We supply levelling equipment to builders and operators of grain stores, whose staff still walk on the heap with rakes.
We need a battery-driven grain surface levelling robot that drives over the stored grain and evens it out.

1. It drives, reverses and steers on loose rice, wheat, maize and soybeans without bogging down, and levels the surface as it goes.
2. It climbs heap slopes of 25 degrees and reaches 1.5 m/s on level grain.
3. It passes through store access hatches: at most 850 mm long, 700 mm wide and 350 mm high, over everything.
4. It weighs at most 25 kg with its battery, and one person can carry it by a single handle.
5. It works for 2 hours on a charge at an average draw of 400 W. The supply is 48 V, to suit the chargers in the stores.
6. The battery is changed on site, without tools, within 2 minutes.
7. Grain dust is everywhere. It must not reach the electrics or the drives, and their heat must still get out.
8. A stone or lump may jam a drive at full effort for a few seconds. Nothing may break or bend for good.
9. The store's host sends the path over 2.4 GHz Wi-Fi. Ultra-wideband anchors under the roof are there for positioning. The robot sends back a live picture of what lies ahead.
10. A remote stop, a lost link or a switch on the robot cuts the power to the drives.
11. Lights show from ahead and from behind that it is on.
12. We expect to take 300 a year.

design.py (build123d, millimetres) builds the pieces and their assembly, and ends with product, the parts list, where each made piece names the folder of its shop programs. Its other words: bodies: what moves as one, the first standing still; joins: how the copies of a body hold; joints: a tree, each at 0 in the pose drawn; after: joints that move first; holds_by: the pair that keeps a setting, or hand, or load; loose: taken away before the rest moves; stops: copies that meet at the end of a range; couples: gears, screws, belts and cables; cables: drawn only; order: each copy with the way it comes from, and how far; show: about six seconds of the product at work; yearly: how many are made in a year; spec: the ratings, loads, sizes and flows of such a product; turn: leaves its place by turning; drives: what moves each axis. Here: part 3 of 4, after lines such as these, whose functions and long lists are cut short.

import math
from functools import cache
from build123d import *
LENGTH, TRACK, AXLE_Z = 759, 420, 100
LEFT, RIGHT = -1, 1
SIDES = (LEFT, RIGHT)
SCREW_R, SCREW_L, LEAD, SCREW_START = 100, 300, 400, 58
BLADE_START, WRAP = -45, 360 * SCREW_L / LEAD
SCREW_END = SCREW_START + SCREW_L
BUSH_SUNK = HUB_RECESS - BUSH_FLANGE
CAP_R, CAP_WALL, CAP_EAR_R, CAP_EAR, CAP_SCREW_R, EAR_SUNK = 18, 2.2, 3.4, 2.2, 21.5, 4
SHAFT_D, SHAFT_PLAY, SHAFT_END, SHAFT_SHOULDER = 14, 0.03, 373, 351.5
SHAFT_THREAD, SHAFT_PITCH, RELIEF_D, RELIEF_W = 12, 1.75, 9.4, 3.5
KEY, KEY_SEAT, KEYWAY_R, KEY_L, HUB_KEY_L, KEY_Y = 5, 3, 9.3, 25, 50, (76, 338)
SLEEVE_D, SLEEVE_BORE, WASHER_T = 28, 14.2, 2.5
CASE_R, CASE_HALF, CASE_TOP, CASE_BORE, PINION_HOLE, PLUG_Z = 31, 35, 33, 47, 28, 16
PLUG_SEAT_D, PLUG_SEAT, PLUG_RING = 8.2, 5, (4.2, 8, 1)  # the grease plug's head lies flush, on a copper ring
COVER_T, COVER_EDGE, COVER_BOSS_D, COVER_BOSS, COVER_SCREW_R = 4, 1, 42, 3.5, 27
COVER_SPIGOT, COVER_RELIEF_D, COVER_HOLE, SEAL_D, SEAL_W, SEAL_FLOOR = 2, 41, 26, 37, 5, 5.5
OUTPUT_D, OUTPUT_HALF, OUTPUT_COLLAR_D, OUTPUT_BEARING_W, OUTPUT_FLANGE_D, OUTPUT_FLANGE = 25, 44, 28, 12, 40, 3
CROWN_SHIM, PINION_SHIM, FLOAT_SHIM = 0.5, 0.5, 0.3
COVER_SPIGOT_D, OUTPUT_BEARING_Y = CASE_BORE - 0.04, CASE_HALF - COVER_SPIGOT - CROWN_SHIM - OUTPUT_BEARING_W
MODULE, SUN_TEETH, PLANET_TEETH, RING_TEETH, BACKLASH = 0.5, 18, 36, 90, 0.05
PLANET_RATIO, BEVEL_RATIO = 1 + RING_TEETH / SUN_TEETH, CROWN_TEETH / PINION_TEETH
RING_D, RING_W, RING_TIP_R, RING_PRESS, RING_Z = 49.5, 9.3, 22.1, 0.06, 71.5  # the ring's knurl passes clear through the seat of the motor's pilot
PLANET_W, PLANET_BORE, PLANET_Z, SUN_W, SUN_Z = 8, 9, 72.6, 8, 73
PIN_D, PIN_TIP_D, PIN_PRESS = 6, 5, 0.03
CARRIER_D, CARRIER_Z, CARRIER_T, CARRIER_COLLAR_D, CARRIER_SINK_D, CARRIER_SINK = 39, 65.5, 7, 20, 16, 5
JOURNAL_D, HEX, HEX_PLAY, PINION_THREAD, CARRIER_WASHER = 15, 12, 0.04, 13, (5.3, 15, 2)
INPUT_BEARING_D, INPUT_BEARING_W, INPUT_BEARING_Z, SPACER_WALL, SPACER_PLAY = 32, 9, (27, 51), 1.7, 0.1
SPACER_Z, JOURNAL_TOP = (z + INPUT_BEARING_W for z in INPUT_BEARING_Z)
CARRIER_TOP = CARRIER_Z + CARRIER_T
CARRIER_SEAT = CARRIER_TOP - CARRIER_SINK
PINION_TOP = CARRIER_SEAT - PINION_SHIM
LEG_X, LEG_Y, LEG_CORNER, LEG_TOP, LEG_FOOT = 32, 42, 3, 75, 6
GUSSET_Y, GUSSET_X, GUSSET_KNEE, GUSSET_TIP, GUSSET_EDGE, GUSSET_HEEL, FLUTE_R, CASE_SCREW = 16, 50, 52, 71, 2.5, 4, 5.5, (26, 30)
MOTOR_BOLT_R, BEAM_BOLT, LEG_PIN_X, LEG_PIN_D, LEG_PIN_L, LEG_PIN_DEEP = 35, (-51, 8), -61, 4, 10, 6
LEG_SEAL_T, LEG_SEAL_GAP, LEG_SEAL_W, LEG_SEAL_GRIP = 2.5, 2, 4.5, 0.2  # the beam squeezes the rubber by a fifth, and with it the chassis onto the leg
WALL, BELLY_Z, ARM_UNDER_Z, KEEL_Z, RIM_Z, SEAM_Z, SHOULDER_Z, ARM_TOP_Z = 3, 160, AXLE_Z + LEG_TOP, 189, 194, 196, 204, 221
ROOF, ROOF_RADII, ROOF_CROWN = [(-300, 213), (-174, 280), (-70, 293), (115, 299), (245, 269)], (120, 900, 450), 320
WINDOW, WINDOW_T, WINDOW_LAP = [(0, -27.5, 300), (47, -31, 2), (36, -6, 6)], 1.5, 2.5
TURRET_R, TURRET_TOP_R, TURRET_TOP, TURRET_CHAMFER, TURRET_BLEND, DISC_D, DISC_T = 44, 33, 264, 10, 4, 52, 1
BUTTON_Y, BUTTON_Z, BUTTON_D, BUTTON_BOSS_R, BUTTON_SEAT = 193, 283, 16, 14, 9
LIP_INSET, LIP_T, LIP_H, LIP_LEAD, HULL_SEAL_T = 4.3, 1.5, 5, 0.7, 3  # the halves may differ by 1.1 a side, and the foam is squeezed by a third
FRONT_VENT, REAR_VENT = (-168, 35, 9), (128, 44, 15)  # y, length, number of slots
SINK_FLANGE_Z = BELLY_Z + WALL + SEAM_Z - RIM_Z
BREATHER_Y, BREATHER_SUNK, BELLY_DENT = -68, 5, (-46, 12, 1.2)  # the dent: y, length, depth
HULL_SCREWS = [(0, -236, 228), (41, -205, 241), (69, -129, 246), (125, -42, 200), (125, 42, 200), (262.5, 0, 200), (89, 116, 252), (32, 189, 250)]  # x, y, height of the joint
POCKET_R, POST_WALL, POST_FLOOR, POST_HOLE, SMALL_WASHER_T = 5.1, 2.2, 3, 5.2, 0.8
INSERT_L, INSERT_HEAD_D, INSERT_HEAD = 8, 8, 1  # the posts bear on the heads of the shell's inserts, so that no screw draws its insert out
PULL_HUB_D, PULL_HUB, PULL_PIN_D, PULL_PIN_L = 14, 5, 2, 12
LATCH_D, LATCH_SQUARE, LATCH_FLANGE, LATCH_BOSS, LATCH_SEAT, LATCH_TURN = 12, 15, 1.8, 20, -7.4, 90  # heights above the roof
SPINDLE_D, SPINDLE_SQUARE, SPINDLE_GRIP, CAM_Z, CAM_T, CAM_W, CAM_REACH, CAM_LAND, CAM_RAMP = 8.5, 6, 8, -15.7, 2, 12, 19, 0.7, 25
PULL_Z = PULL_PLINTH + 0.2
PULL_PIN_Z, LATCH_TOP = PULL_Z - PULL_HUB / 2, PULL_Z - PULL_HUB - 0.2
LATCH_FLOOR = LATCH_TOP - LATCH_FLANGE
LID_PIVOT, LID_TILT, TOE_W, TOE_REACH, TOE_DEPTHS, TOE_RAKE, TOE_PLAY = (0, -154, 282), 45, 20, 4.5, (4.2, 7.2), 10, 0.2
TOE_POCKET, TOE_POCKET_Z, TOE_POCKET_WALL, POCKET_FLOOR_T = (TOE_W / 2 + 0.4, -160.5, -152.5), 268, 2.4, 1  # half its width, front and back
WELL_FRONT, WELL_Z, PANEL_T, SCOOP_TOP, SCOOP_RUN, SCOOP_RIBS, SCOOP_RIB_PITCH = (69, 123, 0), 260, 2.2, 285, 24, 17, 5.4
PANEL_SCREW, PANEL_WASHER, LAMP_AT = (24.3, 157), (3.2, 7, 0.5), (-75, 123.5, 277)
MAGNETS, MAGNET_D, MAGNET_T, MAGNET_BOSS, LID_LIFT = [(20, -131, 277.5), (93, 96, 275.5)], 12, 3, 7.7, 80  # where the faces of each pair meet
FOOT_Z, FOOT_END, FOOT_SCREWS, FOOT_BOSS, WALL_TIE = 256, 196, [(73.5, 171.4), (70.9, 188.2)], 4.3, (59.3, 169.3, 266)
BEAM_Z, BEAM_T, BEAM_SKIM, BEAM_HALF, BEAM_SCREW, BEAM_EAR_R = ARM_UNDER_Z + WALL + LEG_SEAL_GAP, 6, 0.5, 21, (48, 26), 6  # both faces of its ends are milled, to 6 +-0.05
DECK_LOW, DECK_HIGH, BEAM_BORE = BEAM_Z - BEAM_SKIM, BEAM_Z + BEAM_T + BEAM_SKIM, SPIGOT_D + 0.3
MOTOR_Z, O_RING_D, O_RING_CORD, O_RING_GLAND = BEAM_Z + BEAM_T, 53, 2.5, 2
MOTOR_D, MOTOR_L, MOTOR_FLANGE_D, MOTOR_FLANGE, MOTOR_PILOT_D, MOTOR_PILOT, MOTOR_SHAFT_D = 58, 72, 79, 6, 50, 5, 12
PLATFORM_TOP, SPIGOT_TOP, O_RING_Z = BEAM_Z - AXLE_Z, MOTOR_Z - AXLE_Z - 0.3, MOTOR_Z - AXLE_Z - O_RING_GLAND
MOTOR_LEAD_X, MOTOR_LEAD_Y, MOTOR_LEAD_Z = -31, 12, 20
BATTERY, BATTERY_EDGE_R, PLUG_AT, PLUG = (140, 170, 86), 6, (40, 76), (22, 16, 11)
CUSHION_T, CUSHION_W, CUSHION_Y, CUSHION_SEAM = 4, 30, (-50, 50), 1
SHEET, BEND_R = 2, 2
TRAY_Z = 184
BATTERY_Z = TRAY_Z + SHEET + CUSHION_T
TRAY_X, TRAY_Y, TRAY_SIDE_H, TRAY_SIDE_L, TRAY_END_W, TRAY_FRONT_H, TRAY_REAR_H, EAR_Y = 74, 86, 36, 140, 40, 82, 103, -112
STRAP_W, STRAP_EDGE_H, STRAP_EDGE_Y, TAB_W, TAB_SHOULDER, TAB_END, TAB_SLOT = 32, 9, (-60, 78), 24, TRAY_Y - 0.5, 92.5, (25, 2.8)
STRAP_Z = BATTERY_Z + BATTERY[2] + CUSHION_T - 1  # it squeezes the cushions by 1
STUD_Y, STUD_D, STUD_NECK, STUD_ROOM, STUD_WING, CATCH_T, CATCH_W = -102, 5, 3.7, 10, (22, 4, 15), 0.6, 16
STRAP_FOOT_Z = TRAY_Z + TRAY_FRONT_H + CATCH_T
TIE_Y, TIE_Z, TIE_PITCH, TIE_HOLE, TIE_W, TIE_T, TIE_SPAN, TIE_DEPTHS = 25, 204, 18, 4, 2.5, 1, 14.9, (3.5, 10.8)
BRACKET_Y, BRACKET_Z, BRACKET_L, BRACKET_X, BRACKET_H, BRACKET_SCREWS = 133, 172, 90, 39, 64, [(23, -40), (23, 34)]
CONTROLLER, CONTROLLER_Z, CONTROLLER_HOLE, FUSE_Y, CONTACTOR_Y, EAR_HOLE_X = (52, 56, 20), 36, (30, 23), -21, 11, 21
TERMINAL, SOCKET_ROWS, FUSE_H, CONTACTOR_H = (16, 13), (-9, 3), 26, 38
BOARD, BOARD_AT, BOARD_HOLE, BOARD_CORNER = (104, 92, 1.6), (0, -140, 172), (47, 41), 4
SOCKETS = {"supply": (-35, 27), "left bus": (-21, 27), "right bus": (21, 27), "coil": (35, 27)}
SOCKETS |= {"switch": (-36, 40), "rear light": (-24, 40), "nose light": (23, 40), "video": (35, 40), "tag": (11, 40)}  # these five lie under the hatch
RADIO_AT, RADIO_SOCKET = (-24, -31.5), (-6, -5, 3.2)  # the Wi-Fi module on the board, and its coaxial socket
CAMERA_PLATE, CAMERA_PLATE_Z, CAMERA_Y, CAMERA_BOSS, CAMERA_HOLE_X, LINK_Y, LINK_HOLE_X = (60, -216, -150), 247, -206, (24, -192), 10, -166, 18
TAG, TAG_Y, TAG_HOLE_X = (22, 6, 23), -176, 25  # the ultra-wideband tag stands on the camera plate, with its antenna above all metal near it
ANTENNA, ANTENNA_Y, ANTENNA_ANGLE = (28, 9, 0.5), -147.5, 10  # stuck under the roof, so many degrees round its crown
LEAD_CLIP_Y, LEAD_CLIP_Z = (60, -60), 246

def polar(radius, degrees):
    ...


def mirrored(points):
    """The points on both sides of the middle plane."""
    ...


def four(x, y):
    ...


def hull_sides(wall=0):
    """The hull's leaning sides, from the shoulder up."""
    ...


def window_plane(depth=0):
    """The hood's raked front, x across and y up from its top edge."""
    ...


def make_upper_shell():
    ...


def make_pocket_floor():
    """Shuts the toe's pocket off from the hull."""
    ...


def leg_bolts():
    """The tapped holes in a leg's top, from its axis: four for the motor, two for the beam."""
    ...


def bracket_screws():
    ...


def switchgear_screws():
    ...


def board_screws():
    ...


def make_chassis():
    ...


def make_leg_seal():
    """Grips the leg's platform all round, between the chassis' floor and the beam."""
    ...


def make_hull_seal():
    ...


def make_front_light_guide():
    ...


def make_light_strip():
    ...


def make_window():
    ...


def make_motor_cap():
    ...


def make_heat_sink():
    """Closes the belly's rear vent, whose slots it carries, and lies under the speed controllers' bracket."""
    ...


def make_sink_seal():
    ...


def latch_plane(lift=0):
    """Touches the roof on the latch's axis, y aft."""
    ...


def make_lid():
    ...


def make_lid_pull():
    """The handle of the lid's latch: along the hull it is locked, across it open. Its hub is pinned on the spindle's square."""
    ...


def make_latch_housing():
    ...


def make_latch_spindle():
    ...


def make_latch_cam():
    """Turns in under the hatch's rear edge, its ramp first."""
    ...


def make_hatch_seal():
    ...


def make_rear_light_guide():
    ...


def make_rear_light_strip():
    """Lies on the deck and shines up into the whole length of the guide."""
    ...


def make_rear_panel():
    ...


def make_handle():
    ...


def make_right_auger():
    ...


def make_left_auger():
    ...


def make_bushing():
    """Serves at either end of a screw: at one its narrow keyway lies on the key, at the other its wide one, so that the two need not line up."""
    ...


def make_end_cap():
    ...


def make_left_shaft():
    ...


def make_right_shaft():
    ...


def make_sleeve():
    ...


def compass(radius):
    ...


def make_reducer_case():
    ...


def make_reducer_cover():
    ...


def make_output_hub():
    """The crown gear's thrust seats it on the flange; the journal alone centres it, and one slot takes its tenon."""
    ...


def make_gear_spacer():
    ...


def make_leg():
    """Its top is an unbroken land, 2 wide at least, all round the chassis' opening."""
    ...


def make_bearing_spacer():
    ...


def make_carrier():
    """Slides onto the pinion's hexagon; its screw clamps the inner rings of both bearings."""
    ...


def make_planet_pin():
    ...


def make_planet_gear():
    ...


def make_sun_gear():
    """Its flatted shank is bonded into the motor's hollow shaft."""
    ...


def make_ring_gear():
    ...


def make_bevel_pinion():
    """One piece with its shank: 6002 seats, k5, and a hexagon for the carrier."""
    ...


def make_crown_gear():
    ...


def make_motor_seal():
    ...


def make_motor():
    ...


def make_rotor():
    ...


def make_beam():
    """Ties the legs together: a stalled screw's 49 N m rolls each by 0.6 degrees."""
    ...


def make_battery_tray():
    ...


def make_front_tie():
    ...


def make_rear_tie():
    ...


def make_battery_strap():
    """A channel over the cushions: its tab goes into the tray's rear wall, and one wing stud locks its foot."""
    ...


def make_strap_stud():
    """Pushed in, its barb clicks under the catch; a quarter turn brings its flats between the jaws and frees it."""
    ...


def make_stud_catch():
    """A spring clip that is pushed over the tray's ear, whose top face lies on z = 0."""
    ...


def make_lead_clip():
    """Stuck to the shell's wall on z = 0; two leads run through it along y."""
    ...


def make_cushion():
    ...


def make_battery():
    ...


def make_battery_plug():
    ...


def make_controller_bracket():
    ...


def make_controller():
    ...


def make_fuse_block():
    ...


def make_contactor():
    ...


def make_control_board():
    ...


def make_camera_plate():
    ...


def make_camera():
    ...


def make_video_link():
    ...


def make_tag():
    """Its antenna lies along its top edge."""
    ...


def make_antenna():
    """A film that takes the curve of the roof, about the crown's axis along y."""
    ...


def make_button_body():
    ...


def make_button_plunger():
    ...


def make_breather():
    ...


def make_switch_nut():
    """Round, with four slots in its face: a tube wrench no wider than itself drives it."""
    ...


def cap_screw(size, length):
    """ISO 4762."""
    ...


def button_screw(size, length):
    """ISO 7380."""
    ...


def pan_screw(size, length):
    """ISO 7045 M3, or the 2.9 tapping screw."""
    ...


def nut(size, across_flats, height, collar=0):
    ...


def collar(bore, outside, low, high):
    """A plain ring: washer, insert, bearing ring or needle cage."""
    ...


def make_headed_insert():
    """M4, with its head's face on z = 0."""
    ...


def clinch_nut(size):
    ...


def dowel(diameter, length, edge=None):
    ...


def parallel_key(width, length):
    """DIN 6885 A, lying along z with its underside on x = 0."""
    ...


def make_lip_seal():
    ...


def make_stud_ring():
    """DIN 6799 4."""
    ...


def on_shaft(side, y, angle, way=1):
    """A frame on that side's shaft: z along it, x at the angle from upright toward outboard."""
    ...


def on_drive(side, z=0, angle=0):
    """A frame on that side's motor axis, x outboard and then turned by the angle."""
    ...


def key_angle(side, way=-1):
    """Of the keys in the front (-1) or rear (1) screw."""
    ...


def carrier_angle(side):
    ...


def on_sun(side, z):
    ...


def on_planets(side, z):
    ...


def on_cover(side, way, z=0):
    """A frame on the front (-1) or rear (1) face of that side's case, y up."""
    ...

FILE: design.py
def on_cap(side, way):
    return on_shaft(side, way * SCREW_END, key_angle(side, way) + 45 + 45 * way, way)


def on_bracket(side, x=0):
    """A frame on the outside of the controller bracket's left or right wall, y up."""
    return Plane((side * (BRACKET_X + x), BRACKET_Y, BRACKET_Z + CONTROLLER_Z), x_dir=(0, side, 0), z_dir=(side, 0, 0)).location


def on_wall(y):
    """A frame on the inside of the shell's left wall, z into the hull and y along it."""
    probe = Axis((0, y, LEAD_CLIP_Z), (-1, 0, 0))
    wall = hull_sides(WALL).faces_intersected_by_axis(probe).sort_by(Axis.X)[0]
    at, normal = wall.find_intersection_points(probe)[0]
    return Plane(at, x_dir=Vector(0, 1, 0).cross(-normal), z_dir=-normal).location


def on_crown(side):
    """A frame on the axis of the roof's crown, z toward that side's antenna."""
    (y0, z0), (y1, z1) = ROOF[1:3]
    way = Vector(0, y1 - y0, z1 - z0).normalized()
    spine = Plane(Vector(0, y0, z0) + way * (ANTENNA_Y - y0) / way.Y, x_dir=(1, 0, 0), z_dir=(0, -way.Z, way.Y))
    return spine.offset(-ROOF_CROWN).location * Rot(Y=side * ANTENNA_ANGLE)


def on_plug(side, depth):
    """A frame in that side's grease hole, z out of it."""
    return on_drive(side, PLUG_Z) * Plane((depth - CASE_R, 0, 0), z_dir=(-1, 0, 0)).location


def head_down(x, y, z):
    return Location((x, y, z), (180, 0, 0))


ENDS = [(side, way) for side in SIDES for way in SIDES]
HERE = Location()

if __name__ == "__main__":
    left_screw, right_screw, bushing, end_cap, sleeve = make_left_auger(), make_right_auger(), make_bushing(), make_end_cap(), make_sleeve()
    case, cover, leg, hub, carrier = make_reducer_case(), make_reducer_cover(), make_leg(), make_output_hub(), make_carrier()
    spacer, gear_spacer = make_bearing_spacer(), make_gear_spacer()
    crown, pinion, ring_gear, planet, sun, planet_pin = make_crown_gear(), make_bevel_pinion(), make_ring_gear(), make_planet_gear(), make_sun_gear(), make_planet_pin()
    motor, rotor, motor_seal, motor_cap, lip_seal = make_motor(), make_rotor(), make_motor_seal(), make_motor_cap(), make_lip_seal()
    controller, cushion, lead_clip, antenna = make_controller(), make_cushion(), make_lead_clip(), make_antenna()
    leg_seal, headed_insert = make_leg_seal(), make_headed_insert()
    output_inner, output_outer = collar(OUTPUT_D, 32, 0, OUTPUT_BEARING_W), collar(32.02, CASE_BORE, 0, OUTPUT_BEARING_W)
    input_inner, input_outer = collar(JOURNAL_D, 20.4, 0, INPUT_BEARING_W), collar(20.42, INPUT_BEARING_D, 0, INPUT_BEARING_W)
    needle_cage, washer, insert_m4, insert_m3 = collar(PIN_D + 0.03, PLANET_BORE, 0, PLANET_W), collar(13, 24, 0, WASHER_T), collar(4, 5, -INSERT_L, 0), collar(3, 4, -5, 0)
    key, hub_key, leg_pin = parallel_key(KEY, KEY_L), parallel_key(KEY, HUB_KEY_L), dowel(LEG_PIN_D, LEG_PIN_L)
    crown_shim, pinion_shim = collar(COVER_RELIEF_D, CASE_BORE - 0.1, 0, CROWN_SHIM), collar(JOURNAL_D + 0.1, 20, -PINION_SHIM, 0)
    float_shim, plug_ring = collar(PINION_HOLE, INPUT_BEARING_D - 0.1, 0, FLOAT_SHIM), collar(*PLUG_RING[:2], 0, PLUG_RING[2])
    magnet, small_washer, carrier_washer = dowel(MAGNET_D, MAGNET_T, 0.15), collar(4.3, 9, 0, SMALL_WASHER_T), collar(*CARRIER_WASHER[:2], 0, CARRIER_WASHER[2])
    lock_nut, clinch_m4, clinch_m3, grease_plug = nut(SHAFT_THREAD, 18, 10.8, 3.6), clinch_nut(4), clinch_nut(3), cap_screw(4, 6)
    m4x8, m4x10, m5x16, m5x20, m5x25 = cap_screw(4, 8), cap_screw(4, 10), cap_screw(5, 16), cap_screw(5, 20), cap_screw(5, 25)
    button_m3x8, button_m3x10, button_m4x16, button_m5x12 = button_screw(3, 8), button_screw(3, 10), button_screw(4, 16), button_screw(5, 12)
    pan_m3x6, tapping, latch = pan_screw(3, 6), pan_screw(2.9, 9.5), latch_plane().location
    panel_washer = collar(*PANEL_WASHER[:2], 0, PANEL_WASHER[2])
    key_seat, battery_top, bracket_top = Pos(SHAFT_D / 2 - KEY_SEAT), BATTERY_Z + BATTERY[2], BRACKET_Z + SHEET
    assembly = Compound(children=[
        HERE * make_chassis(),  # Chassis-1
        HERE * make_upper_shell(),  # Upper shell-1
        Pos(0, 0, (RIM_Z + SEAM_Z - HULL_SEAL_T) / 2) * make_hull_seal(),  # Hull seal-1
        *[head_down(x, y, z) * headed_insert for x, y, z in mirrored(HULL_SCREWS)],  # Shell insert
        *[head_down(x, y, z - POST_FLOOR) * small_washer for x, y, z in mirrored(HULL_SCREWS)],  # Sealing washer
        *[head_down(x, y, z - POST_FLOOR - SMALL_WASHER_T) * m4x10 for x, y, z in mirrored(HULL_SCREWS)],  # Hull screw
        Pos(0, REAR_VENT[0], BELLY_Z) * make_heat_sink(),  # Heat sink-1
        Pos(0, REAR_VENT[0], (BELLY_Z + WALL + SINK_FLANGE_Z - HULL_SEAL_T) / 2) * make_sink_seal(),  # Sink seal-1
        Pos(0, BREATHER_Y, BELLY_Z + BREATHER_SUNK) * make_breather(),  # Breather-1
        Pos(0, BREATHER_Y, BELLY_Z + BREATHER_SUNK + WALL) * nut(12, 18, 6),  # Breather nut-1

        *[Pos(side * TRACK / 2, 0, TURRET_TOP - DISC_T) * motor_cap for side in SIDES],  # Motor cap
        Pos(0, 0, TOE_POCKET_Z - POCKET_FLOOR_T) * make_pocket_floor(),  # Pocket floor-1
        window_plane(WINDOW_T).location * make_window(),  # Window-1
        HERE * make_front_light_guide(),  # Front light guide-1
        HERE * make_light_strip(),  # Light strip-1
        HERE * make_rear_light_guide(),  # Rear light guide-1
        HERE * make_rear_light_strip(),  # Rear light strip-1
        *[on_wall(y) * lead_clip for y in LEAD_CLIP_Y],  # Lead clip
        HERE * make_rear_panel(),  # Rear panel-1
        *[head_down(x, y, WELL_Z - WALL) * panel_washer for x, y in mirrored([PANEL_SCREW])],  # Panel washer
        *[head_down(x, y, WELL_Z - WALL - PANEL_WASHER[2]) * tapping for x, y in mirrored([PANEL_SCREW])],  # Panel screw
        HERE * make_lid(),  # Lid-1
        latch * Pos(Z=PULL_Z) * make_lid_pull(),  # Lid pull-1
        latch * Plane((-PULL_PIN_L / 2, 0, PULL_PIN_Z), z_dir=(1, 0, 0)).location * dowel(PULL_PIN_D, PULL_PIN_L),  # Pull pin-1
        latch * make_latch_housing(),  # Latch housing-1
        latch * make_latch_spindle(),  # Latch spindle-1
        latch * head_down(0, 0, LATCH_SEAT) * nut(LATCH_D, 18, 6),  # Latch nut-1
        latch * Pos(Z=CAM_Z) * make_latch_cam(),  # Latch cam-1
        latch * head_down(0, 0, CAM_Z) * button_screw(4, 6),  # Cam screw-1
        HERE * make_hatch_seal(),  # Hatch seal-1
        *[Pos(x, y, z - MAGNET_T) * magnet for x, y, z in mirrored(MAGNETS)],  # Deck magnet
        *[Pos(*at) * magnet for at in mirrored(MAGNETS)],  # Lid magnet
        HERE * make_handle(),  # Handle-1
        *[head_down(x, y, FOOT_Z) * insert_m4 for x, y in mirrored(FOOT_SCREWS)],  # Handle insert
        *[head_down(x, y, FOOT_Z - WALL) * small_washer for x, y in mirrored(FOOT_SCREWS)],  # Handle washer
        *[head_down(x, y, FOOT_Z - WALL - SMALL_WASHER_T) * m4x10 for x, y in mirrored(FOOT_SCREWS)],  # Handle screw
        Pos(0, BUTTON_Y, BUTTON_Z) * make_button_body(),  # Power switch-1
        Pos(0, BUTTON_Y, BUTTON_Z) * make_button_plunger(),  # Power button-1
        head_down(0, BUTTON_Y, BUTTON_Z - BUTTON_SEAT) * make_switch_nut(),  # Switch nut-1
        Pos(0, 0, CAMERA_PLATE_Z) * make_camera_plate(),  # Camera plate-1
        *[head_down(x, y, CAMERA_PLATE_Z) * tapping for x, y in mirrored([CAMERA_BOSS])],  # Plate screw
        Pos(0, CAMERA_Y, CAMERA_PLATE_Z + SHEET) * make_camera(),  # Camera-1
        *[head_down(side * CAMERA_HOLE_X, CAMERA_Y, CAMERA_PLATE_Z) * pan_m3x6 for side in SIDES],  # Camera screw
        Pos(0, LINK_Y, CAMERA_PLATE_Z) * make_video_link(),  # Video link-1
        *[Pos(side * LINK_HOLE_X, LINK_Y, CAMERA_PLATE_Z + SHEET) * pan_m3x6 for side in SIDES],  # Link screw
        Pos(0, TAG_Y, CAMERA_PLATE_Z + SHEET) * make_tag(),  # Position tag-1
        *[head_down(side * TAG_HOLE_X, TAG_Y, CAMERA_PLATE_Z) * pan_m3x6 for side in SIDES],  # Tag screw
        *[on_crown(side) * antenna for side in SIDES],  # Antenna
        Pos(*BOARD_AT) * make_control_board(),  # Control board-1
        *[Pos(x, y, BOARD_AT[2]) * insert_m3 for x, y in board_screws()],  # Board insert
        *[Pos(x, y, BOARD_AT[2] + BOARD[2]) * pan_m3x6 for x, y in board_screws()],  # Board screw
        *[on_drive(side, PLATFORM_TOP - (LEG_SEAL_GAP + LEG_SEAL_T) / 2) * leg_seal for side in SIDES],  # Leg seal
        HERE * make_beam(),  # Beam-1
        *[Pos(x, y, DECK_LOW) * insert_m4 for x, y in four(*BEAM_SCREW)],  # Beam insert
        *[Pos(x, y, TRAY_Z + SHEET) * button_m4x16 for x, y in four(*BEAM_SCREW)],  # Tray screw
        Pos(0, 0, TRAY_Z) * make_battery_tray(),  # Battery tray-1
        Pos(0, STUD_Y, TRAY_Z + TRAY_FRONT_H) * make_stud_catch(),  # Stud catch-1
        *[Location((side * TRAY_X, -TIE_Y, TIE_Z), (0, 0, 90 - 90 * side)) * make_front_tie() for side in SIDES],  # Front tie
        *[Location((side * TRAY_X, TIE_Y, TIE_Z), (0, 0, 90 - 90 * side)) * make_rear_tie() for side in SIDES],  # Rear tie
        Pos(0, 0, BATTERY_Z) * make_battery(),  # Battery-1
        *[Plane.XZ.location * Pos(0, BATTERY_Z + BATTERY[2] / 2, -y - CUSHION_W / 2) * cushion for y in CUSHION_Y],  # Cushion
        Pos(0, 0, STRAP_Z) * make_battery_strap(),  # Battery strap-1
        Pos(0, STUD_Y, STRAP_FOOT_Z + SHEET) * make_strap_stud(),  # Strap stud-1
        Pos(0, STUD_Y, STRAP_FOOT_Z - 0.8) * make_stud_ring(),  # Stud ring-1
        Pos(*PLUG_AT, battery_top) * make_battery_plug(),  # Battery plug-1
        Pos(0, BRACKET_Y, BRACKET_Z) * make_controller_bracket(),  # Controller bracket-1
        *[Pos(x, y, BRACKET_Z) * insert_m4 for x, y in bracket_screws()],  # Bracket insert
        *[Pos(x, y, bracket_top) * m4x10 for x, y in bracket_screws()],  # Bracket screw
        *[on_bracket(side) * controller for side in SIDES],  # Speed controller
        *[on_bracket(side, -SHEET) * head_down(x, y, 0) * clinch_m3 for side in SIDES for x, y in four(*CONTROLLER_HOLE)],  # Controller nut
        *[on_bracket(side, 3) * Pos(x, y) * button_m3x8 for side in SIDES for x, y in four(*CONTROLLER_HOLE)],  # Controller screw
        Pos(0, BRACKET_Y + FUSE_Y, bracket_top) * make_fuse_block(),  # Fuse block-1
        Pos(0, BRACKET_Y + CONTACTOR_Y, bracket_top) * make_contactor(),  # Contactor-1
        *[head_down(x, y, BRACKET_Z) * clinch_m4 for x, y in switchgear_screws()],  # Bracket nut
        *[Pos(x, y, bracket_top + 3) * m4x8 for x, y in switchgear_screws()],  # Switchgear screw
        *[on_drive(side) * leg for side in SIDES],  # Leg
        *[on_drive(side, PLATFORM_TOP - LEG_PIN_DEEP) * Pos(LEG_PIN_X) * leg_pin for side in SIDES],  # Leg dowel
        *[on_drive(side, DECK_HIGH - AXLE_Z) * Pos(x, y) * m5x20 for side in SIDES for x, y in leg_bolts()[1]],  # Beam bolt
        *[on_drive(side, O_RING_Z + O_RING_GLAND / 2) * motor_seal for side in SIDES],  # Motor seal
        *[on_drive(side, MOTOR_Z - AXLE_Z) * motor for side in SIDES],  # Motor
        *[on_sun(side, MOTOR_Z - AXLE_Z) * rotor for side in SIDES],  # Rotor
        *[on_drive(side, MOTOR_Z + MOTOR_FLANGE - AXLE_Z) * Pos(x, y) * m5x25 for side in SIDES for x, y in leg_bolts()[0]],  # Motor bolt
        *[on_sun(side, SUN_Z) * sun for side in SIDES],  # Sun gear
        *[on_drive(side, RING_Z) * ring_gear for side in SIDES],  # Ring gear
        *[place * planet for side in SIDES for place in on_planets(side, PLANET_Z)],  # Planet gear
        *[place * needle_cage for side in SIDES for place in on_planets(side, PLANET_Z)],  # Needle cage
        *[place * planet_pin for side in SIDES for place in on_planets(side, CARRIER_TOP)],  # Planet pin
        *[on_drive(side, 0, carrier_angle(side)) * carrier for side in SIDES],  # Carrier
        *[on_drive(side, z) * input_inner for side in SIDES for z in INPUT_BEARING_Z],  # Input bearing inner
        *[on_drive(side, z) * input_outer for side in SIDES for z in INPUT_BEARING_Z],  # Input bearing outer
        *[on_drive(side, SPACER_Z) * spacer for side in SIDES],  # Bearing spacer
        *[on_drive(side, 0, carrier_angle(side)) * pinion for side in SIDES],  # Bevel pinion
        *[on_drive(side, INPUT_BEARING_Z[0]) * pinion_shim for side in SIDES],  # Pinion shim
        *[on_drive(side, SPACER_Z) * float_shim for side in SIDES],  # Float shim
        *[on_drive(side, CARRIER_SEAT) * carrier_washer for side in SIDES],  # Carrier washer
        *[on_drive(side, CARRIER_SEAT + CARRIER_WASHER[2]) * button_m5x12 for side in SIDES],  # Carrier screw
        *[on_drive(side) * case for side in SIDES],  # Reducer case
        *[on_drive(side, CASE_TOP + LEG_FOOT) * Pos(x, y) * m5x16 for side in SIDES for x, y in four(*CASE_SCREW)],  # Case screw
        *[on_plug(side, PLUG_SEAT) * plug_ring for side in SIDES],  # Plug ring
        *[on_plug(side, PLUG_SEAT - PLUG_RING[2]) * grease_plug for side in SIDES],  # Grease plug
        *[on_cover(side, way, -COVER_SPIGOT - CROWN_SHIM) * crown_shim for side, way in ENDS],  # Crown shim
        *[on_cover(side, way) * cover for side, way in ENDS],  # Reducer cover
        *[on_cover(side, way, SEAL_FLOOR - SEAL_W) * lip_seal for side, way in ENDS],  # Lip seal
        *[on_cover(side, way, COVER_T) * Pos(x, y) * button_m3x10 for side, way in ENDS for x, y in compass(COVER_SCREW_R)],  # Cover screw
        *[on_shaft(side, 0, key_angle(side), side) * hub for side in SIDES],  # Output hub
        *[on_shaft(side, 0, key_angle(side), side) * crown for side in SIDES],  # Crown gear
        *[on_shaft(side, -side * OUTPUT_BEARING_Y, 0, side) * gear_spacer for side in SIDES],  # Gear spacer
        *[on_shaft(side, way * OUTPUT_BEARING_Y, 0, way) * output_inner for side, way in ENDS],  # Output bearing inner
        *[on_shaft(side, way * OUTPUT_BEARING_Y, 0, way) * output_outer for side, way in ENDS],  # Output bearing outer
        on_shaft(LEFT, 0, key_angle(LEFT)) * make_left_shaft(),  # Left shaft-1
        on_shaft(RIGHT, 0, key_angle(RIGHT)) * make_right_shaft(),  # Right shaft-1
        *[on_shaft(side, 0, key_angle(side)) * key_seat * hub_key for side in SIDES],  # Hub key
        *[on_shaft(side, way * y, key_angle(side, way)) * key_seat * key for side, way in ENDS for y in KEY_Y],  # Key
        *[on_shaft(side, way * OUTPUT_HALF, 0, way) * sleeve for side, way in ENDS],  # Sleeve
        *[on_shaft(LEFT, y, key_angle(LEFT, y) - BLADE_START) * left_screw for y in (-SCREW_END, SCREW_START)],  # Left auger
        *[on_shaft(RIGHT, y, key_angle(RIGHT, y) - BLADE_START) * right_screw for y in (-SCREW_END, SCREW_START)],  # Right auger
        *[on_shaft(side, way * y, key_angle(side, way) + side * (45 - 45 * way * into), way * into) * bushing for side, way in ENDS for y, into in ((SCREW_START + BUSH_SUNK, 1), (SCREW_END - BUSH_SUNK, -1))],  # Bushing
        *[on_cap(side, way) * Pos(0, 0, -BUSH_SUNK) * washer for side, way in ENDS],  # Washer
        *[on_cap(side, way) * Pos(0, 0, WASHER_T - BUSH_SUNK) * lock_nut for side, way in ENDS],  # Lock nut
        *[on_cap(side, way) * end_cap for side, way in ENDS],  # End cap
        *[on_cap(side, way) * Pos(x * CAP_SCREW_R, 0, CAP_EAR - EAR_SUNK) * button_m3x8 for side, way in ENDS for x in SIDES],  # Cap screw
    ])


# The product

NAME = {LEFT: "left", RIGHT: "right"}
ABOVE, BELOW, AFT, AHEAD = [0, 0, 1], [0, 0, -1], [0, 1, 0], [0, -1, 0]
GREY, DARK, BLACK, ORANGE, BLUE = "#8b8b8b plastic", "#585858 plastic", "#161616 plastic", "#e0702f plastic", "#1420f0 plastic"
ALUMINIUM, SHEET_METAL, SHAFT_STEEL, GEAR_STEEL = "aluminium 6061-T6", "aluminium 5052-H32", "alloy steel 42CrMo4", "case-hardening steel 16MnCr5"
MOTOR = "brushless DC motor 48 V 350 W, 4000 rpm, 0.85 N m, 2.5 N m peak, with Hall sensors and a thermistor in the winding, hollow shaft 7 H7 with a flat"
TIE, LATCH = "cable tie 2.5 x 100", "sealed quarter-turn latch M12, with a square collar, a cross-drilled square spindle, stops and a detent at both ends"
SWITCH = "latching push switch 16 mm, IP67, 60 V DC 3 A"
MOTOR_RATED, MOTOR_PEAK, MOTOR_RPM, EFFICIENCY = 0.85, 2.5, 4000, 0.9
RATIO = PLANET_RATIO * BEVEL_RATIO


def copies(name, count):
    return [f"{name}-{k + 1}" for k in range(count)]


def of(side, name, each=1):
    """That side's copies of a piece."""
    return copies(name, 2 * each)[each * (side > 0) :][:each]


def at_end(side, way, name, each=1):
    """The copies at the front (-1) or rear (1) of that side."""
    return of(side, name, 2 * each)[each * (way > 0) :][:each]


def made(name, material, finish, **more):
    return {name: {"folder": name.lower().replace(" ", "_"), "material": material, "finish": finish, **more}}


def standard(size, *names):
    return {name: {"bought": size} for name in names}


def unit(name, what, material, finish, grams, **more):
    return {name: {"bought": what, "material": material, "finish": finish, "grams": grams, **more}}


def thread(male, size, pitch, start, end):
    return {"male": male, "d": size, "pitch": pitch, "from": list(start), "to": list(end)}


def put(names, way=None, travel=30, **more):
    step = {"put": [names] if isinstance(names, str) else names, **more}
    return step if way is None else {**step, "from": [round(v, 4) for v in way], "travel": travel}


def group(name, steps, way, travel, **more):
    return [{"group": name, "steps": steps}, put(f"@{name}", way, travel, **more)]


def heading(place, x, y, z):
    """A direction of that frame, in the product."""
    return list((place * Pos(x, y, z)).position - place.position)


PIECES = {
    **made("Chassis", "PA6-GF30", DARK),
    **made("Upper shell", "PC-ABS", GREY),
    **made("Handle", "PA6-GF30", GREY),
    **made("Lid", "PC", "#353535 plastic"),
    **made("Lid pull", "PA6-GF30", ORANGE),
    **made("Rear panel", "ABS", ORANGE),
    **made("Front light guide", "acrylic", BLUE),
    **made("Rear light guide", "acrylic", BLUE),
    **made("Window", "acrylic", "#0c0c0e plastic"),
    **made("Motor cap", "ABS", GREY),
    **made("Pocket floor", "ABS", GREY),
    **made("Hull seal", "foam", "#303030 plastic"),
    **made("Sink seal", "foam", "#303030 plastic"),
    **made("Leg seal", "rubber NBR", "black rubber"),
    **made("Heat sink", ALUMINIUM, "#4e4e4e paint"),
    **made("Latch cam", "stainless steel 304", "stainless steel"),
    **made("Beam", ALUMINIUM, "aluminium"),
    **made("Battery tray", SHEET_METAL, "aluminium"),
    **made("Battery strap", SHEET_METAL, "aluminium"),
    **made("Controller bracket", SHEET_METAL, "aluminium"),
    **made("Camera plate", SHEET_METAL, "aluminium"),
    **made("Cushion", "foam", BLACK),
    **made("Control board", "FR4", "green plastic"),
    **made("Leg", ALUMINIUM, "#4e4e4e paint"),
    **made("Reducer case", ALUMINIUM, "aluminium"),
    **made("Reducer cover", ALUMINIUM, "#3a3a3a paint"),
    **made("Bearing spacer", ALUMINIUM, "aluminium"),
    **made("Gear spacer", ALUMINIUM, "aluminium"),
    **made("Sun gear", GEAR_STEEL, "steel"),
    **made("Planet gear", GEAR_STEEL, "steel"),
    **made("Planet pin", GEAR_STEEL, "steel"),
    **made("Ring gear", SHAFT_STEEL, "blackened steel"),
    **made("Carrier", SHAFT_STEEL, "blackened steel"),
    **made("Output hub", SHAFT_STEEL, "blackened steel"),
    **made("Left shaft", SHAFT_STEEL, "blackened steel"),
    **made("Right shaft", SHAFT_STEEL, "blackened steel"),
    **made("Sleeve", ALUMINIUM, "#202020 paint"),
    **made("Left auger", "aluminium A356", "#161616 paint"),
    **made("Right auger", "aluminium A356", "#161616 paint"),
    **made("Bushing", "aluminium A380", "aluminium"),
    **made("End cap", "PA6-GF30", BLACK),
    **unit("Motor", MOTOR, "steel", "#202020 paint", 780),
    **unit("Rotor", MOTOR, "steel", "steel", 270),
    # The bevel gears are bought as a matched and lapped set, finished to these sizes; their flanks are drawn as facets
    **unit("Bevel pinion", "straight bevel pinion shaft, module 1.5, 15 teeth, case-hardened, shank 15 k5 with hexagon 12 h8, tapped M5", "steel", "blackened steel", 74, threads=[thread(False, 5, 0.8, (0, 0, PINION_TOP), (0, 0, PINION_TOP - PINION_THREAD))]),
    **unit("Crown gear", "straight bevel gear, module 1.5, 30 teeth, case-hardened, bore 25 H7, with a drive tenon 8 d9 on its back", "steel", "blackened steel", 57),
    **unit("Crown shim", "shim ring 41 x 47, 0.3 to 0.7 thick", "steel", "steel", 1.6),
    **unit("Pinion shim", "shim ring 15 x 20, 0.3 to 0.7 thick", "steel", "steel", 0.5),
    **unit("Float shim", "shim ring 28 x 32, 0.1 to 0.5 thick", "steel", "steel", 0.4),
    **unit("Plug ring", "sealing ring DIN 7603 A 4 x 8 x 1", "copper", "copper", 0.3),
    **unit("Panel washer", "nylon sealing washer M3, 3.2 x 7 x 0.5", "PA6", "white plastic", 0.02),
    **unit("Pull pin", "spring pin ISO 8752 2 x 12", "stainless spring steel 301", "stainless steel", 0.2),
    **unit("Shell insert", "headed heat-set insert M4 x 8, head 8 x 1", "brass", "brass", 0.8, threads=[thread(False, 4, 0.7, (0, 0, 0), (0, 0, -INSERT_L))]),
    **unit("Needle cage", "needle roller and cage assembly K6x9x8", "steel", "steel", 1),
    **unit("Lip seal", "double-lip shaft seal 25 x 37 x 5, FKM", "rubber FKM", "black rubber", 5),
    **unit("Key", "parallel key DIN 6885 A 5x5x25", "steel C45", "steel", 4.7),
    **unit("Hub key", "parallel key DIN 6885 A 5x5x50", "steel C45", "steel", 10),
    **unit("Carrier washer", "heavy washer DIN 7349 M5, 200 HV", "steel", "zinc steel", 2.4),  # it spans the carrier's hexagon
    **unit("Battery", "solid-state lithium battery pack 48 V 18 Ah, 60 A, with protection board, thermistor and CAN port", "ABS", "#24344a plastic", 4800),
    **unit("Battery plug", "keyed anti-spark battery plug 60 V 60 A, two poles and two signal pins", "PA6", "#e8c020 plastic", 18),
    **unit("Speed controller", "brushless motor controller 48 V 10 A, 30 A peak, CAN, with precharge, derating on its own and the motor's temperature", "aluminium", "#202020 paint", 190),
    **unit("Fuse block", "fuse block 58 V with a 40 A and a 1 A fuse", "PA6", BLACK, 40),
    **unit("Contactor", "DC contactor 60 V 50 A, coil 12 V 2 W", "PA6", BLACK, 120),
    **unit("Power switch", SWITCH, "stainless steel 304", "#6a6a6a paint", 16),
    **unit("Power button", SWITCH, "stainless steel 304", "#7a7a7a paint", 3),
    **unit("Switch nut", "slotted round panel nut M16x1", "brass", "chrome", 3, threads=[thread(False, BUTTON_D, 1, (0, 0, 0), (0, 0, 4))]),
    **unit("Latch housing", LATCH, "zinc", "chrome", 7, threads=[thread(True, LATCH_D, 1, (0, 0, LATCH_FLOOR), (0, 0, CAM_Z + CAM_T + 0.1))]),
    **unit("Latch spindle", LATCH, "zinc", "chrome", 6, threads=[thread(False, 4, 0.7, (0, 0, CAM_Z), (0, 0, CAM_Z + 8))]),
    **unit("Strap stud", "quarter-turn wing stud 5 mm, push to close", "stainless steel 303", "stainless steel", 12),
    **unit("Stud catch", "clip-on spring receptacle for a 5 mm quarter-turn stud", "spring steel", "blackened steel", 2.5, flexible=True),
    **unit("Camera", "camera module 1080p, 5 V 1 W", "aluminium", "#202020 paint", 20, threads=[thread(False, 3, 0.5, (s * CAMERA_HOLE_X, 0, 0), (s * CAMERA_HOLE_X, 0, 6)) for s in SIDES]),
    **unit("Video link", "Wi-Fi video link with a coaxial antenna socket, 12 V 3 W", "aluminium", "aluminium", 40, threads=[thread(False, 3, 0.5, (s * LINK_HOLE_X, 0, 0), (s * LINK_HOLE_X, 0, -6)) for s in SIDES]),
    **unit("Position tag", "ultra-wideband tag with upright antenna and serial port, 3.3 V 0.5 W", "ABS", BLACK, 6, threads=[thread(False, 3, 0.5, (s * TAG_HOLE_X, 0, 0), (s * TAG_HOLE_X, 0, 5)) for s in SIDES]),
    **unit("Antenna", "self-adhesive film antenna 2.4 GHz, with coaxial lead and U.FL plug", "PET", BLACK, 1),
    **unit("Light strip", "self-adhesive LED strip, blue, 12 V 1.5 W", "silicone", BLUE, 6),
    **unit("Rear light strip", "self-adhesive side-bending LED strip 3 x 4, blue, 12 V 1 W", "PVC", BLUE, 4),
    **unit("Hatch seal", "self-adhesive soft EPDM foam tape 5 x 4, 15 kPa at 25 percent", "foam", BLACK, 3),
    **unit("Lead clip", "self-adhesive cable clip", "PA6", BLACK, 0.5),
    **unit("Front tie", TIE, "PA6", BLACK, 0.2, flexible=True),
    **unit("Rear tie", TIE, "PA6", BLACK, 0.2, flexible=True),
    **unit("Breather", "membrane vent plug M12x1.5", "PA6", BLACK, 3, threads=[thread(True, 12, 1.5, (0, 0, 0), (0, 0, 11))]),
    # Each bearing is drawn as two plain rings, without balls or seals
    **standard("BEARING 6005", "Output bearing inner", "Output bearing outer"),
    **standard("BEARING 6002", "Input bearing inner", "Input bearing outer"),
    **standard("INSERT M4x8", "Handle insert", "Beam insert", "Bracket insert"),
    **standard("INSERT M3x5", "Board insert"),
    **standard("CLINCH M4", "Bracket nut"),
    **standard("CLINCH M3", "Controller nut"),
    **standard("ISO4762 M4x6", "Grease plug"),
    **standard("ISO4762 M4x8", "Switchgear screw"),
    **standard("ISO4762 M4x10", "Hull screw", "Handle screw", "Bracket screw"),
    **standard("ISO4762 M5x16", "Case screw"),
    **standard("ISO4762 M5x20", "Beam bolt"),
    **standard("ISO4762 M5x25", "Motor bolt"),
    **standard("ISO7380 M3x8", "Cap screw", "Controller screw"),
    **standard("ISO7380 M3x10", "Cover screw"),
    **standard("ISO7380 M4x6", "Cam screw"),
    **standard("ISO7380 M4x16", "Tray screw"),
    **standard("ISO7380 M5x12", "Carrier screw"),  # tightened to 4 N m
    **standard("ISO2338 4x10", "Leg dowel"),
    **standard("DIN6799 4", "Stud ring"),
    **standard("ISO7045 M3x6", "Board screw", "Camera screw", "Link screw", "Tag screw"),
    **standard("TAPPING 2.9x9.5", "Panel screw", "Plate screw"),
    **standard("ISO7040 M12", "Lock nut"),  # tightened to 40 N m on a row that is all metal: bushings, screws, sleeves and hub
    **standard("ISO4035 M12x1", "Latch nut"),
    **standard("ISO4035 M12x1.5", "Breather nut"),
    **standard("ISO7089 M12", "Washer"),
    **standard("NYLON M4", "Sealing washer", "Handle washer"),
    **standard("ORING 53x2.5", "Motor seal"),
    **standard("MAGNET 12x3", "Deck magnet", "Lid magnet"),  # N42, about 25 N a pair
}
PIECES["Power switch"]["threads"] = [thread(True, BUTTON_D, 1, (0, 0, 0), (0, 0, -18))]
PIECES["Motor seal"]["material"] = "rubber FKM"
PIECES["Cap screw"]["finish"] = PIECES["Cover screw"]["finish"] = "blackened steel"


def side_bodies(side):
    name, title = NAME[side], NAME[side].title()
    turning = [f"{title} shaft-1", *copies(f"{title} auger", 2)]
    counts = {"Output hub": 1, "Crown gear": 1, "Gear spacer": 1, "Hub key": 1, "Output bearing inner": 2, "Sleeve": 2, "Key": 4, "Bushing": 4, "Washer": 2, "Lock nut": 2, "End cap": 2, "Cap screw": 4}
    carried = {"Carrier": 1, "Carrier washer": 1, "Carrier screw": 1, "Bevel pinion": 1, "Pinion shim": 1, "Bearing spacer": 1, "Planet pin": 3, "Input bearing inner": 2}
    planets = zip(of(side, "Planet gear", 3), of(side, "Needle cage", 3))
    return {
        f"{name} screws": turning + [copy for piece, each in counts.items() for copy in of(side, piece, each)],
        f"{name} carrier": [copy for piece, each in carried.items() for copy in of(side, piece, each)],
        f"{name} rotor": of(side, "Rotor") + of(side, "Sun gear"),
        **{f"{name} planet {k + 1}": list(pair) for k, pair in enumerate(planets)},
    }


def side_joints(side):
    """Positive turns carry the top of that side's screws outboard, and drive backward."""
    name, centre = NAME[side], [side * TRACK / 2, 0, AXLE_Z]
    hinge = lambda joint, on, moves, at, axis: {"name": f"{name} {joint}", "type": "hinge", "on": on, "moves": f"{name} {moves}", "at": list(at), "axis": axis}
    joints = [hinge("shaft", "hull", "screws", centre, [0, side, 0]), hinge("carrier", "hull", "carrier", on_drive(side, CARRIER_Z).position, ABOVE), hinge("motor", "hull", "rotor", on_drive(side, SUN_Z).position, ABOVE)]
    return joints + [hinge(f"planet {k + 1}", f"{name} carrier", f"planet {k + 1}", place.position, ABOVE) for k, place in enumerate(on_planets(side, PLANET_Z))]


def side_couples(side):
    name, planets = NAME[side], of(side, "Planet gear", 3)
    couples = [{"follows": f"{name} carrier", "drive": f"{name} shaft", "ratio": -BEVEL_RATIO, "between": of(side, "Bevel pinion") + of(side, "Crown gear")}]
    couples += [{"follows": f"{name} planet {k + 1}", "drive": f"{name} carrier", "ratio": -RING_TEETH / PLANET_TEETH, "between": [planet, *of(side, "Ring gear")], "planet": True} for k, planet in enumerate(planets)]
    return couples + [{"follows": f"{name} motor", "drive": f"{name} carrier", "ratio": PLANET_RATIO, "between": [*of(side, "Sun gear"), planets[0]], "planet": True}]


def joined(how, names, others):
    """Each copy with its fellow; where one is named, all with that one."""
    return [[name, others[k * len(others) // len(names)], how] for k, name in enumerate(names)]


SHELL, CHASSIS = ["Upper shell-1"], ["Chassis-1"]
TIES = copies("Front tie", 2) + copies("Rear tie", 2)
DECK_MAGNETS, LID_MAGNETS, HULL_SCREW_COUNT = copies("Deck magnet", 4), copies("Lid magnet", 4), len(mirrored(HULL_SCREWS))
LID_PIECES, LATCH_PIECES = ["Lid-1", "Latch housing-1", "Latch nut-1", *LID_MAGNETS], ["Latch spindle-1", "Lid pull-1", "Pull pin-1", "Latch cam-1", "Cam screw-1"]
JOINS = [
    # The inserts are melted in, and drawn at the size of their holes without the knurl
    *joined("press", copies("Shell insert", HULL_SCREW_COUNT), SHELL),
    *joined("press", copies("Handle insert", 4), ["Handle-1"]),
    *joined("press", copies("Beam insert", 4) + copies("Bracket insert", 4) + copies("Board insert", 4), CHASSIS),
    *joined("clamp", ["Stud catch-1"], ["Battery tray-1"]),
    *joined("snap", ["Strap stud-1"], ["Stud catch-1"]),
    *joined("press", copies("Bracket nut", 4) + copies("Controller nut", 8), ["Controller bracket-1"]),
    *joined("press", ["Battery plug-1"], ["Battery-1"]),  # pushed in by hand, and held by the springs of its contacts
    *joined("glue", ["Heat sink-1"], ["Controller bracket-1"]),  # with a heat-conducting adhesive
    *joined("glue", ["Window-1", "Pocket floor-1", "Front light guide-1", "Hatch seal-1", *DECK_MAGNETS, *copies("Motor cap", 2), "Rear light strip-1", *copies("Lead clip", 2), *copies("Antenna", 2)], SHELL),
    *joined("glue", ["Light strip-1", "Rear light strip-1"], ["Front light guide-1", "Rear light guide-1"]),  # with clear adhesive, which lets the light over
    *joined("glue", LID_MAGNETS, ["Lid-1"]),
    *joined("press", ["Pull pin-1"], ["Latch spindle-1"]),  # a spring pin, drawn at the size that it is squeezed to
    *joined("glue", copies("Cushion", len(CUSHION_Y)), ["Battery-1"]),
    *joined("glue", copies("Sun gear", 2), copies("Rotor", 2)),  # with retaining compound
    *joined("press", copies("Ring gear", 2), copies("Leg", 2)),
    *joined("press", copies("Planet pin", 6), copies("Carrier", 2)),
    # The legs' dowels, the bearings and the lip seals are drawn size on size; their standard fit makes them tight
    *joined("press", copies("Leg dowel", 2), copies("Leg", 2)),
    *joined("press", copies("Input bearing inner", 4), copies("Bevel pinion", 2)),
    *joined("press", copies("Output bearing inner", 4), copies("Output hub", 2)),
    *joined("press", copies("Lip seal", 4), copies("Reducer cover", 4)),
    *joined("press", copies("Bushing", 8), copies("Left auger", 2) + copies("Right auger", 2)),
]


def reducer_steps(side):
    name, one = NAME[side], lambda piece: of(side, piece)
    inner, outer = of(side, "Input bearing inner", 2), of(side, "Input bearing outer", 2)
    bearing = lambda way: at_end(side, way, "Output bearing inner") + at_end(side, way, "Output bearing outer")
    output = [put(one("Output hub")), put(one("Crown gear"), [0, -side, 0], 70), put(one("Gear spacer"), [0, -side, 0], 60)]
    output += [put(bearing(way), [0, way, 0]) for way in SIDES]
    # The bearings are pressed on by their inner rings, the upper one in the leg with the pinion's face backed; carrier and planets go in by hand
    pinion = [put(one("Bevel pinion")), put(one("Pinion shim"), ABOVE, 45), put([inner[0], outer[0]], ABOVE, 45), put(one("Bearing spacer"), ABOVE, 40)]
    leg = [put(one("Leg")), put(one("Leg dowel"), ABOVE), put(one("Ring gear"), ABOVE), put(one("Float shim"), BELOW, 10), *group(f"{name} pinion", pinion, BELOW, 45), put([inner[1], outer[1]], ABOVE, 40)]
    leg += group(f"{name} carrier", [put(one("Carrier")), put(of(side, "Planet pin", 3), ABOVE)], ABOVE, 30)
    leg += [put(of(side, piece, each), ABOVE) for piece, each in (("Carrier washer", 1), ("Carrier screw", 1), ("Needle cage", 3), ("Planet gear", 3))]
    steps = [put(one("Reducer case")), *group(f"{name} output", output, [0, side, 0], 80)]
    for way in SIDES:
        cover = [put(at_end(side, way, "Reducer cover")), put(at_end(side, way, "Lip seal"), [0, -way, 0])]
        steps.append(put(at_end(side, way, "Crown shim"), [0, way, 0], 20))
        steps += [*group(f"{name} {'front' if way < 0 else 'rear'} cover", cover, [0, way, 0], 20), put(at_end(side, way, "Cover screw", 4), [0, way, 0])]
    steps += [*group(f"{name} leg", leg, ABOVE, 30), put(of(side, "Case screw", 4), ABOVE, 60), *(put(one(piece), [-side, 0, 0], 12) for piece in ("Plug ring", "Grease plug"))]
    motor = [put(one("Motor") + one("Rotor")), put(one("Sun gear"), BELOW)]
    steps = [*group(f"{name} reducer", steps, BELOW, 40), put(of(side, "Beam bolt", 2), ABOVE), put(one("Motor seal"), ABOVE)]
    return [*steps, *group(f"{name} motor", motor, ABOVE, 40), put(of(side, "Motor bolt", 4), ABOVE, 100)]

def screw_steps(side):
    name, title = NAME[side], NAME[side].title()
    outward = lambda way: heading(on_shaft(side, 0, key_angle(side, way)), 1, 0, 0)
    steps = group(f"{name} shaft", [put(f"{title} shaft-1"), put(of(side, "Hub key"), outward(-1), 10)], [0, -1, 0], 430)
    for way, auger in zip(SIDES, copies(f"{title} auger", 2)):
        out, (near, far) = [0, way, 0], at_end(side, way, "Bushing", 2)
        steps += [put(at_end(side, way, "Sleeve"), out, 340), put(at_end(side, way, "Key", 2), outward(way), 10)]
        steps += group(f"{name} {'front' if way < 0 else 'rear'} screw", [put(auger), put(near, [0, -way, 0], 40), put(far, out, 40)], out, 330)
        steps += [put(at_end(side, way, piece, each), out) for piece, each in (("Washer", 1), ("Lock nut", 1), ("End cap", 1), ("Cap screw", 2))]
    return steps


def electrics_steps():
    tray = [put("Battery tray-1"), put("Stud catch-1", AHEAD)]
    bracket = [put("Controller bracket-1"), put(copies("Bracket nut", 4), BELOW, 10), *(put(of(side, "Controller nut", 4), [-side, 0, 0], 10) for side in SIDES)]
    bracket += [put(of(side, piece, each), [side, 0, 0]) for side in SIDES for piece, each in (("Speed controller", 1), ("Controller screw", 4))]
    bracket += [put(["Fuse block-1", "Contactor-1"], ABOVE, 80), put(copies("Switchgear screw", 4), ABOVE, 80)]
    steps = [*group("controllers", bracket, ABOVE, 90), put(copies("Bracket screw", 4), ABOVE, 90), put("Control board-1", ABOVE, 90), put(copies("Board screw", 4), ABOVE)]
    return [*steps, *group("tray", tray, ABOVE, 80), put(copies("Tray screw", 4), ABOVE), put(TIES, in_place="tied")]  # each tie is a closed ring through two holes of the tray


def washered(screw, washer, count, travel):
    """Screws that go in from below, each with its washer on it."""
    return [put(copies(name, count), BELOW, travel) for name in (washer, screw)]


def shell_steps():
    handle = [put("Handle-1"), put(copies("Handle insert", 4), BELOW, 15)]
    camera = [put("Camera plate-1"), put("Camera-1", ABOVE), put(copies("Camera screw", 2), BELOW), put("Video link-1", BELOW), put(copies("Link screw", 2), ABOVE)]
    camera += [put("Position tag-1", ABOVE), put(copies("Tag screw", 2), BELOW)]
    latch = [put(["Latch housing-1", "Latch spindle-1"]), put("Lid pull-1", latch_plane().z_dir, 10), put("Pull pin-1", [1, 0, 0], 15)]
    lid = [put("Lid-1"), put(LID_MAGNETS, BELOW, 15), *group("latch", latch, latch_plane().z_dir, 30), put("Latch nut-1", -latch_plane().z_dir)]
    steps = [put(SHELL), put(copies("Shell insert", HULL_SCREW_COUNT), BELOW, 70), put(["Pocket floor-1", *copies("Antenna", 2)], BELOW, 85), put([*DECK_MAGNETS, "Hatch seal-1", *copies("Motor cap", 2)], ABOVE), put("Window-1", window_plane().z_dir, 15)]
    steps += [*group("nose light", [put("Front light guide-1"), put("Light strip-1", AFT, 90)], BELOW, 20), put("Rear light strip-1", ABOVE), put("Rear light guide-1", ABOVE)]
    steps += [put("Rear panel-1", ABOVE, 40), *washered("Panel screw", "Panel washer", 2, 80), put(["Power switch-1", "Power button-1"], ABOVE, 60), put("Switch nut-1", BELOW, 90)]
    steps += [*group("handle", handle, ABOVE, 60), *washered("Handle screw", "Handle washer", 4, 80), *group("camera", camera, BELOW, 90), put(copies("Plate screw", 2), BELOW, 70)]
    steps += [put(copies("Lead clip", 2), heading(on_wall(0), 0, 0, 1), 15), *group("lid", lid, ABOVE, 40, turn={"at": LID_PIVOT, "axis": [1, 0, 0], "angle": LID_TILT})]
    steps += [put(name, -latch_plane().z_dir, 90) for name in ("Latch cam-1", "Cam screw-1")]
    return [put("Hull seal-1", ABOVE, 110), *group("top", steps, ABOVE, 120), *washered("Hull screw", "Sealing washer", HULL_SCREW_COUNT, 110)]


def battery_steps():
    """The strap's tab goes into its slot, and its foot swings down. Later packs go the same way through the hatch."""
    pack = [put("Battery-1"), put(copies("Cushion", len(CUSHION_Y)), in_place="wound")]
    strap, tilt = [put("Battery strap-1"), put("Strap stud-1", ABOVE), put("Stud ring-1", [-1, 0, 0], 20)], 12
    swing = {"turn": {"at": [0, TRAY_Y + SHEET, STRAP_Z + SHEET], "axis": [1, 0, 0], "angle": -tilt}, "path": [[0, *polar(TAB_END - TRAY_Y + 1, 180 - tilt)], [0, 0, 60]]}
    return [*group("pack", pack, ABOVE, 120), *group("strap", strap, None, 0, **swing)]


# The faces between case, covers and leg are closed with anaerobic sealant, which leaves no film, and the reducers are packed with grease. Screws into steel
# and aluminium have thread locker, but for the grease plugs. Screws into inserts have none, since it cracks the plastic: they carry a dry nylon patch and are
# tightened to 0.5 N m. Each washer comes captive on its screw. None of this is drawn
ORDER = [
    put(CHASSIS),
    put(copies("Beam insert", 4) + copies("Bracket insert", 4) + copies("Board insert", 4), ABOVE, 40),
    put("Sink seal-1", ABOVE, 50),
    put("Heat sink-1", ABOVE, 50),
    put("Breather-1", BELOW),
    put("Breather nut-1", ABOVE, 40),
    put(copies("Leg seal", 2), ABOVE, 40),
    put("Beam-1", ABOVE, 50),
    *(step for side in SIDES for step in reducer_steps(side)),
    *electrics_steps(),
    *battery_steps(),
    *shell_steps(),
    *(step for side in SIDES for step in screw_steps(side)),
    put("Battery plug-1", ABOVE, aside={name: [0, 0, LID_LIFT] for name in LID_PIECES + LATCH_PIECES}),  # last of all, with the lid unlatched and off
]


def cable(d, colour, start, *points, end):
    """A lead in the hull through the points; it leaves the first along start and reaches the last along end."""
    p = [Vector(point) for point in points]
    between = [((b - a).normalized() + (c - b).normalized()).normalized() for a, b, c in zip(p, p[1:], p[2:])]
    ways = [start, *([round(v, 3) for v in way] for way in between), end]
    return {"d": d, "finish": f"{colour} rubber", "through": [["hull", list(point), list(way)] for point, way in zip(points, ways)]}


def socket(name, x=0):
    return BOARD_AT[0] + SOCKETS[name][0] + x, BOARD_AT[1] + SOCKETS[name][1], BOARD_AT[2] + BOARD[2]


def terminal(side, way, y=0):
    """A speed controller's minus (-1) or plus (1) terminal."""
    return side * (BRACKET_X + TERMINAL[1]), BRACKET_Y + way * TERMINAL[0] + y, BRACKET_Z + CONTROLLER_Z + CONTROLLER[1] / 2 + 1


def plug_tail(x, z=0):
    return PLUG_AT[0] + x, PLUG_AT[1] + PLUG[1] / 2, BATTERY_Z + BATTERY[2] + PLUG[2] / 2 + z


def fuse_stud(x):
    return x, BRACKET_Y + FUSE_Y, BRACKET_Z + SHEET + FUSE_H


def on_contactor(x, y, z):
    return x, BRACKET_Y + CONTACTOR_Y + y, BRACKET_Z + SHEET + CONTACTOR_H + z


def antenna_tail(side):
    return tuple((on_crown(side) * Pos(Z=ROOF_CROWN - WALL - 2.5)).position)


def radio_socket():
    return tuple(Vector(BOARD_AT) + Vector(*RADIO_AT, BOARD[2]) + Vector(RADIO_SOCKET))


def clipped(x):
    """A lead's points in the shell's clips, from the tail forward."""
    return [tuple((on_wall(y) * Pos(x, along, 3)).position) for y in LEAD_CLIP_Y for along in (10, 0, -10)]


def plugged(name, x=0):
    """A lead's last points, down into that socket of the board."""
    return (*socket(name, x)[:2], BOARD_AT[2] + 18), socket(name, x)


def tied(side, z, out=1.8, ways=(1, -1)):
    """A lead's points in that side's ties, from the tail forward: out from the tray's wall, and z above the ties' middle."""
    return [(side * (TRAY_X + SHEET + out), way * TIE_Y, TIE_Z + z) for way in ways]


def side_cables(side):
    s, name, out = side, NAME[side], [side, 0, 0]
    face, (low, high) = s * (BRACKET_X + CONTROLLER[2] + 3), (BRACKET_Z + CONTROLLER_Z + row for row in SOCKET_ROWS)
    motor_x, motor_z = s * (TRACK / 2 + MOTOR_LEAD_X), MOTOR_Z + MOTOR_LEAD_Z
    return [
        cable(7, "black", out, (face, 146, low), (s * 91, 138, 200), (s * 106, 110, 200), (s * 92, 66, 200), *tied(s, -3.6, 7, [1]), (s * 96, -3, 202), (s * 132, -11, 204), (motor_x, -MOTOR_LEAD_Y, motor_z), end=out),
        cable(4, "grey", out, (face, 146, high), (s * 91, 138, 211), (s * 105, 110, 211), (s * 92, 66, 209), *tied(s, 2.6, 8.3, [1]), (s * 98, 5, 209), (s * 130, 8, 208), (motor_x, MOTOR_LEAD_Y, motor_z), end=out),
        cable(3.5, "red", ABOVE, on_contactor(s * 1.8, 8, 10), (s * 12, 151, 243), (s * 36, 150, 252), terminal(s, 1), end=BELOW),
        cable(3, "purple", out, (face, 124, high), (s * 75, 114, 210), (s * 78.5, 92, 205), (s * 78.5, 60, 202), *tied(s, -2.4), (s * 78.5, -70, 202), (s * 66, -101, 204), (s * 36, -112, 203), *plugged(f"{name} bus"), end=BELOW),
    ]
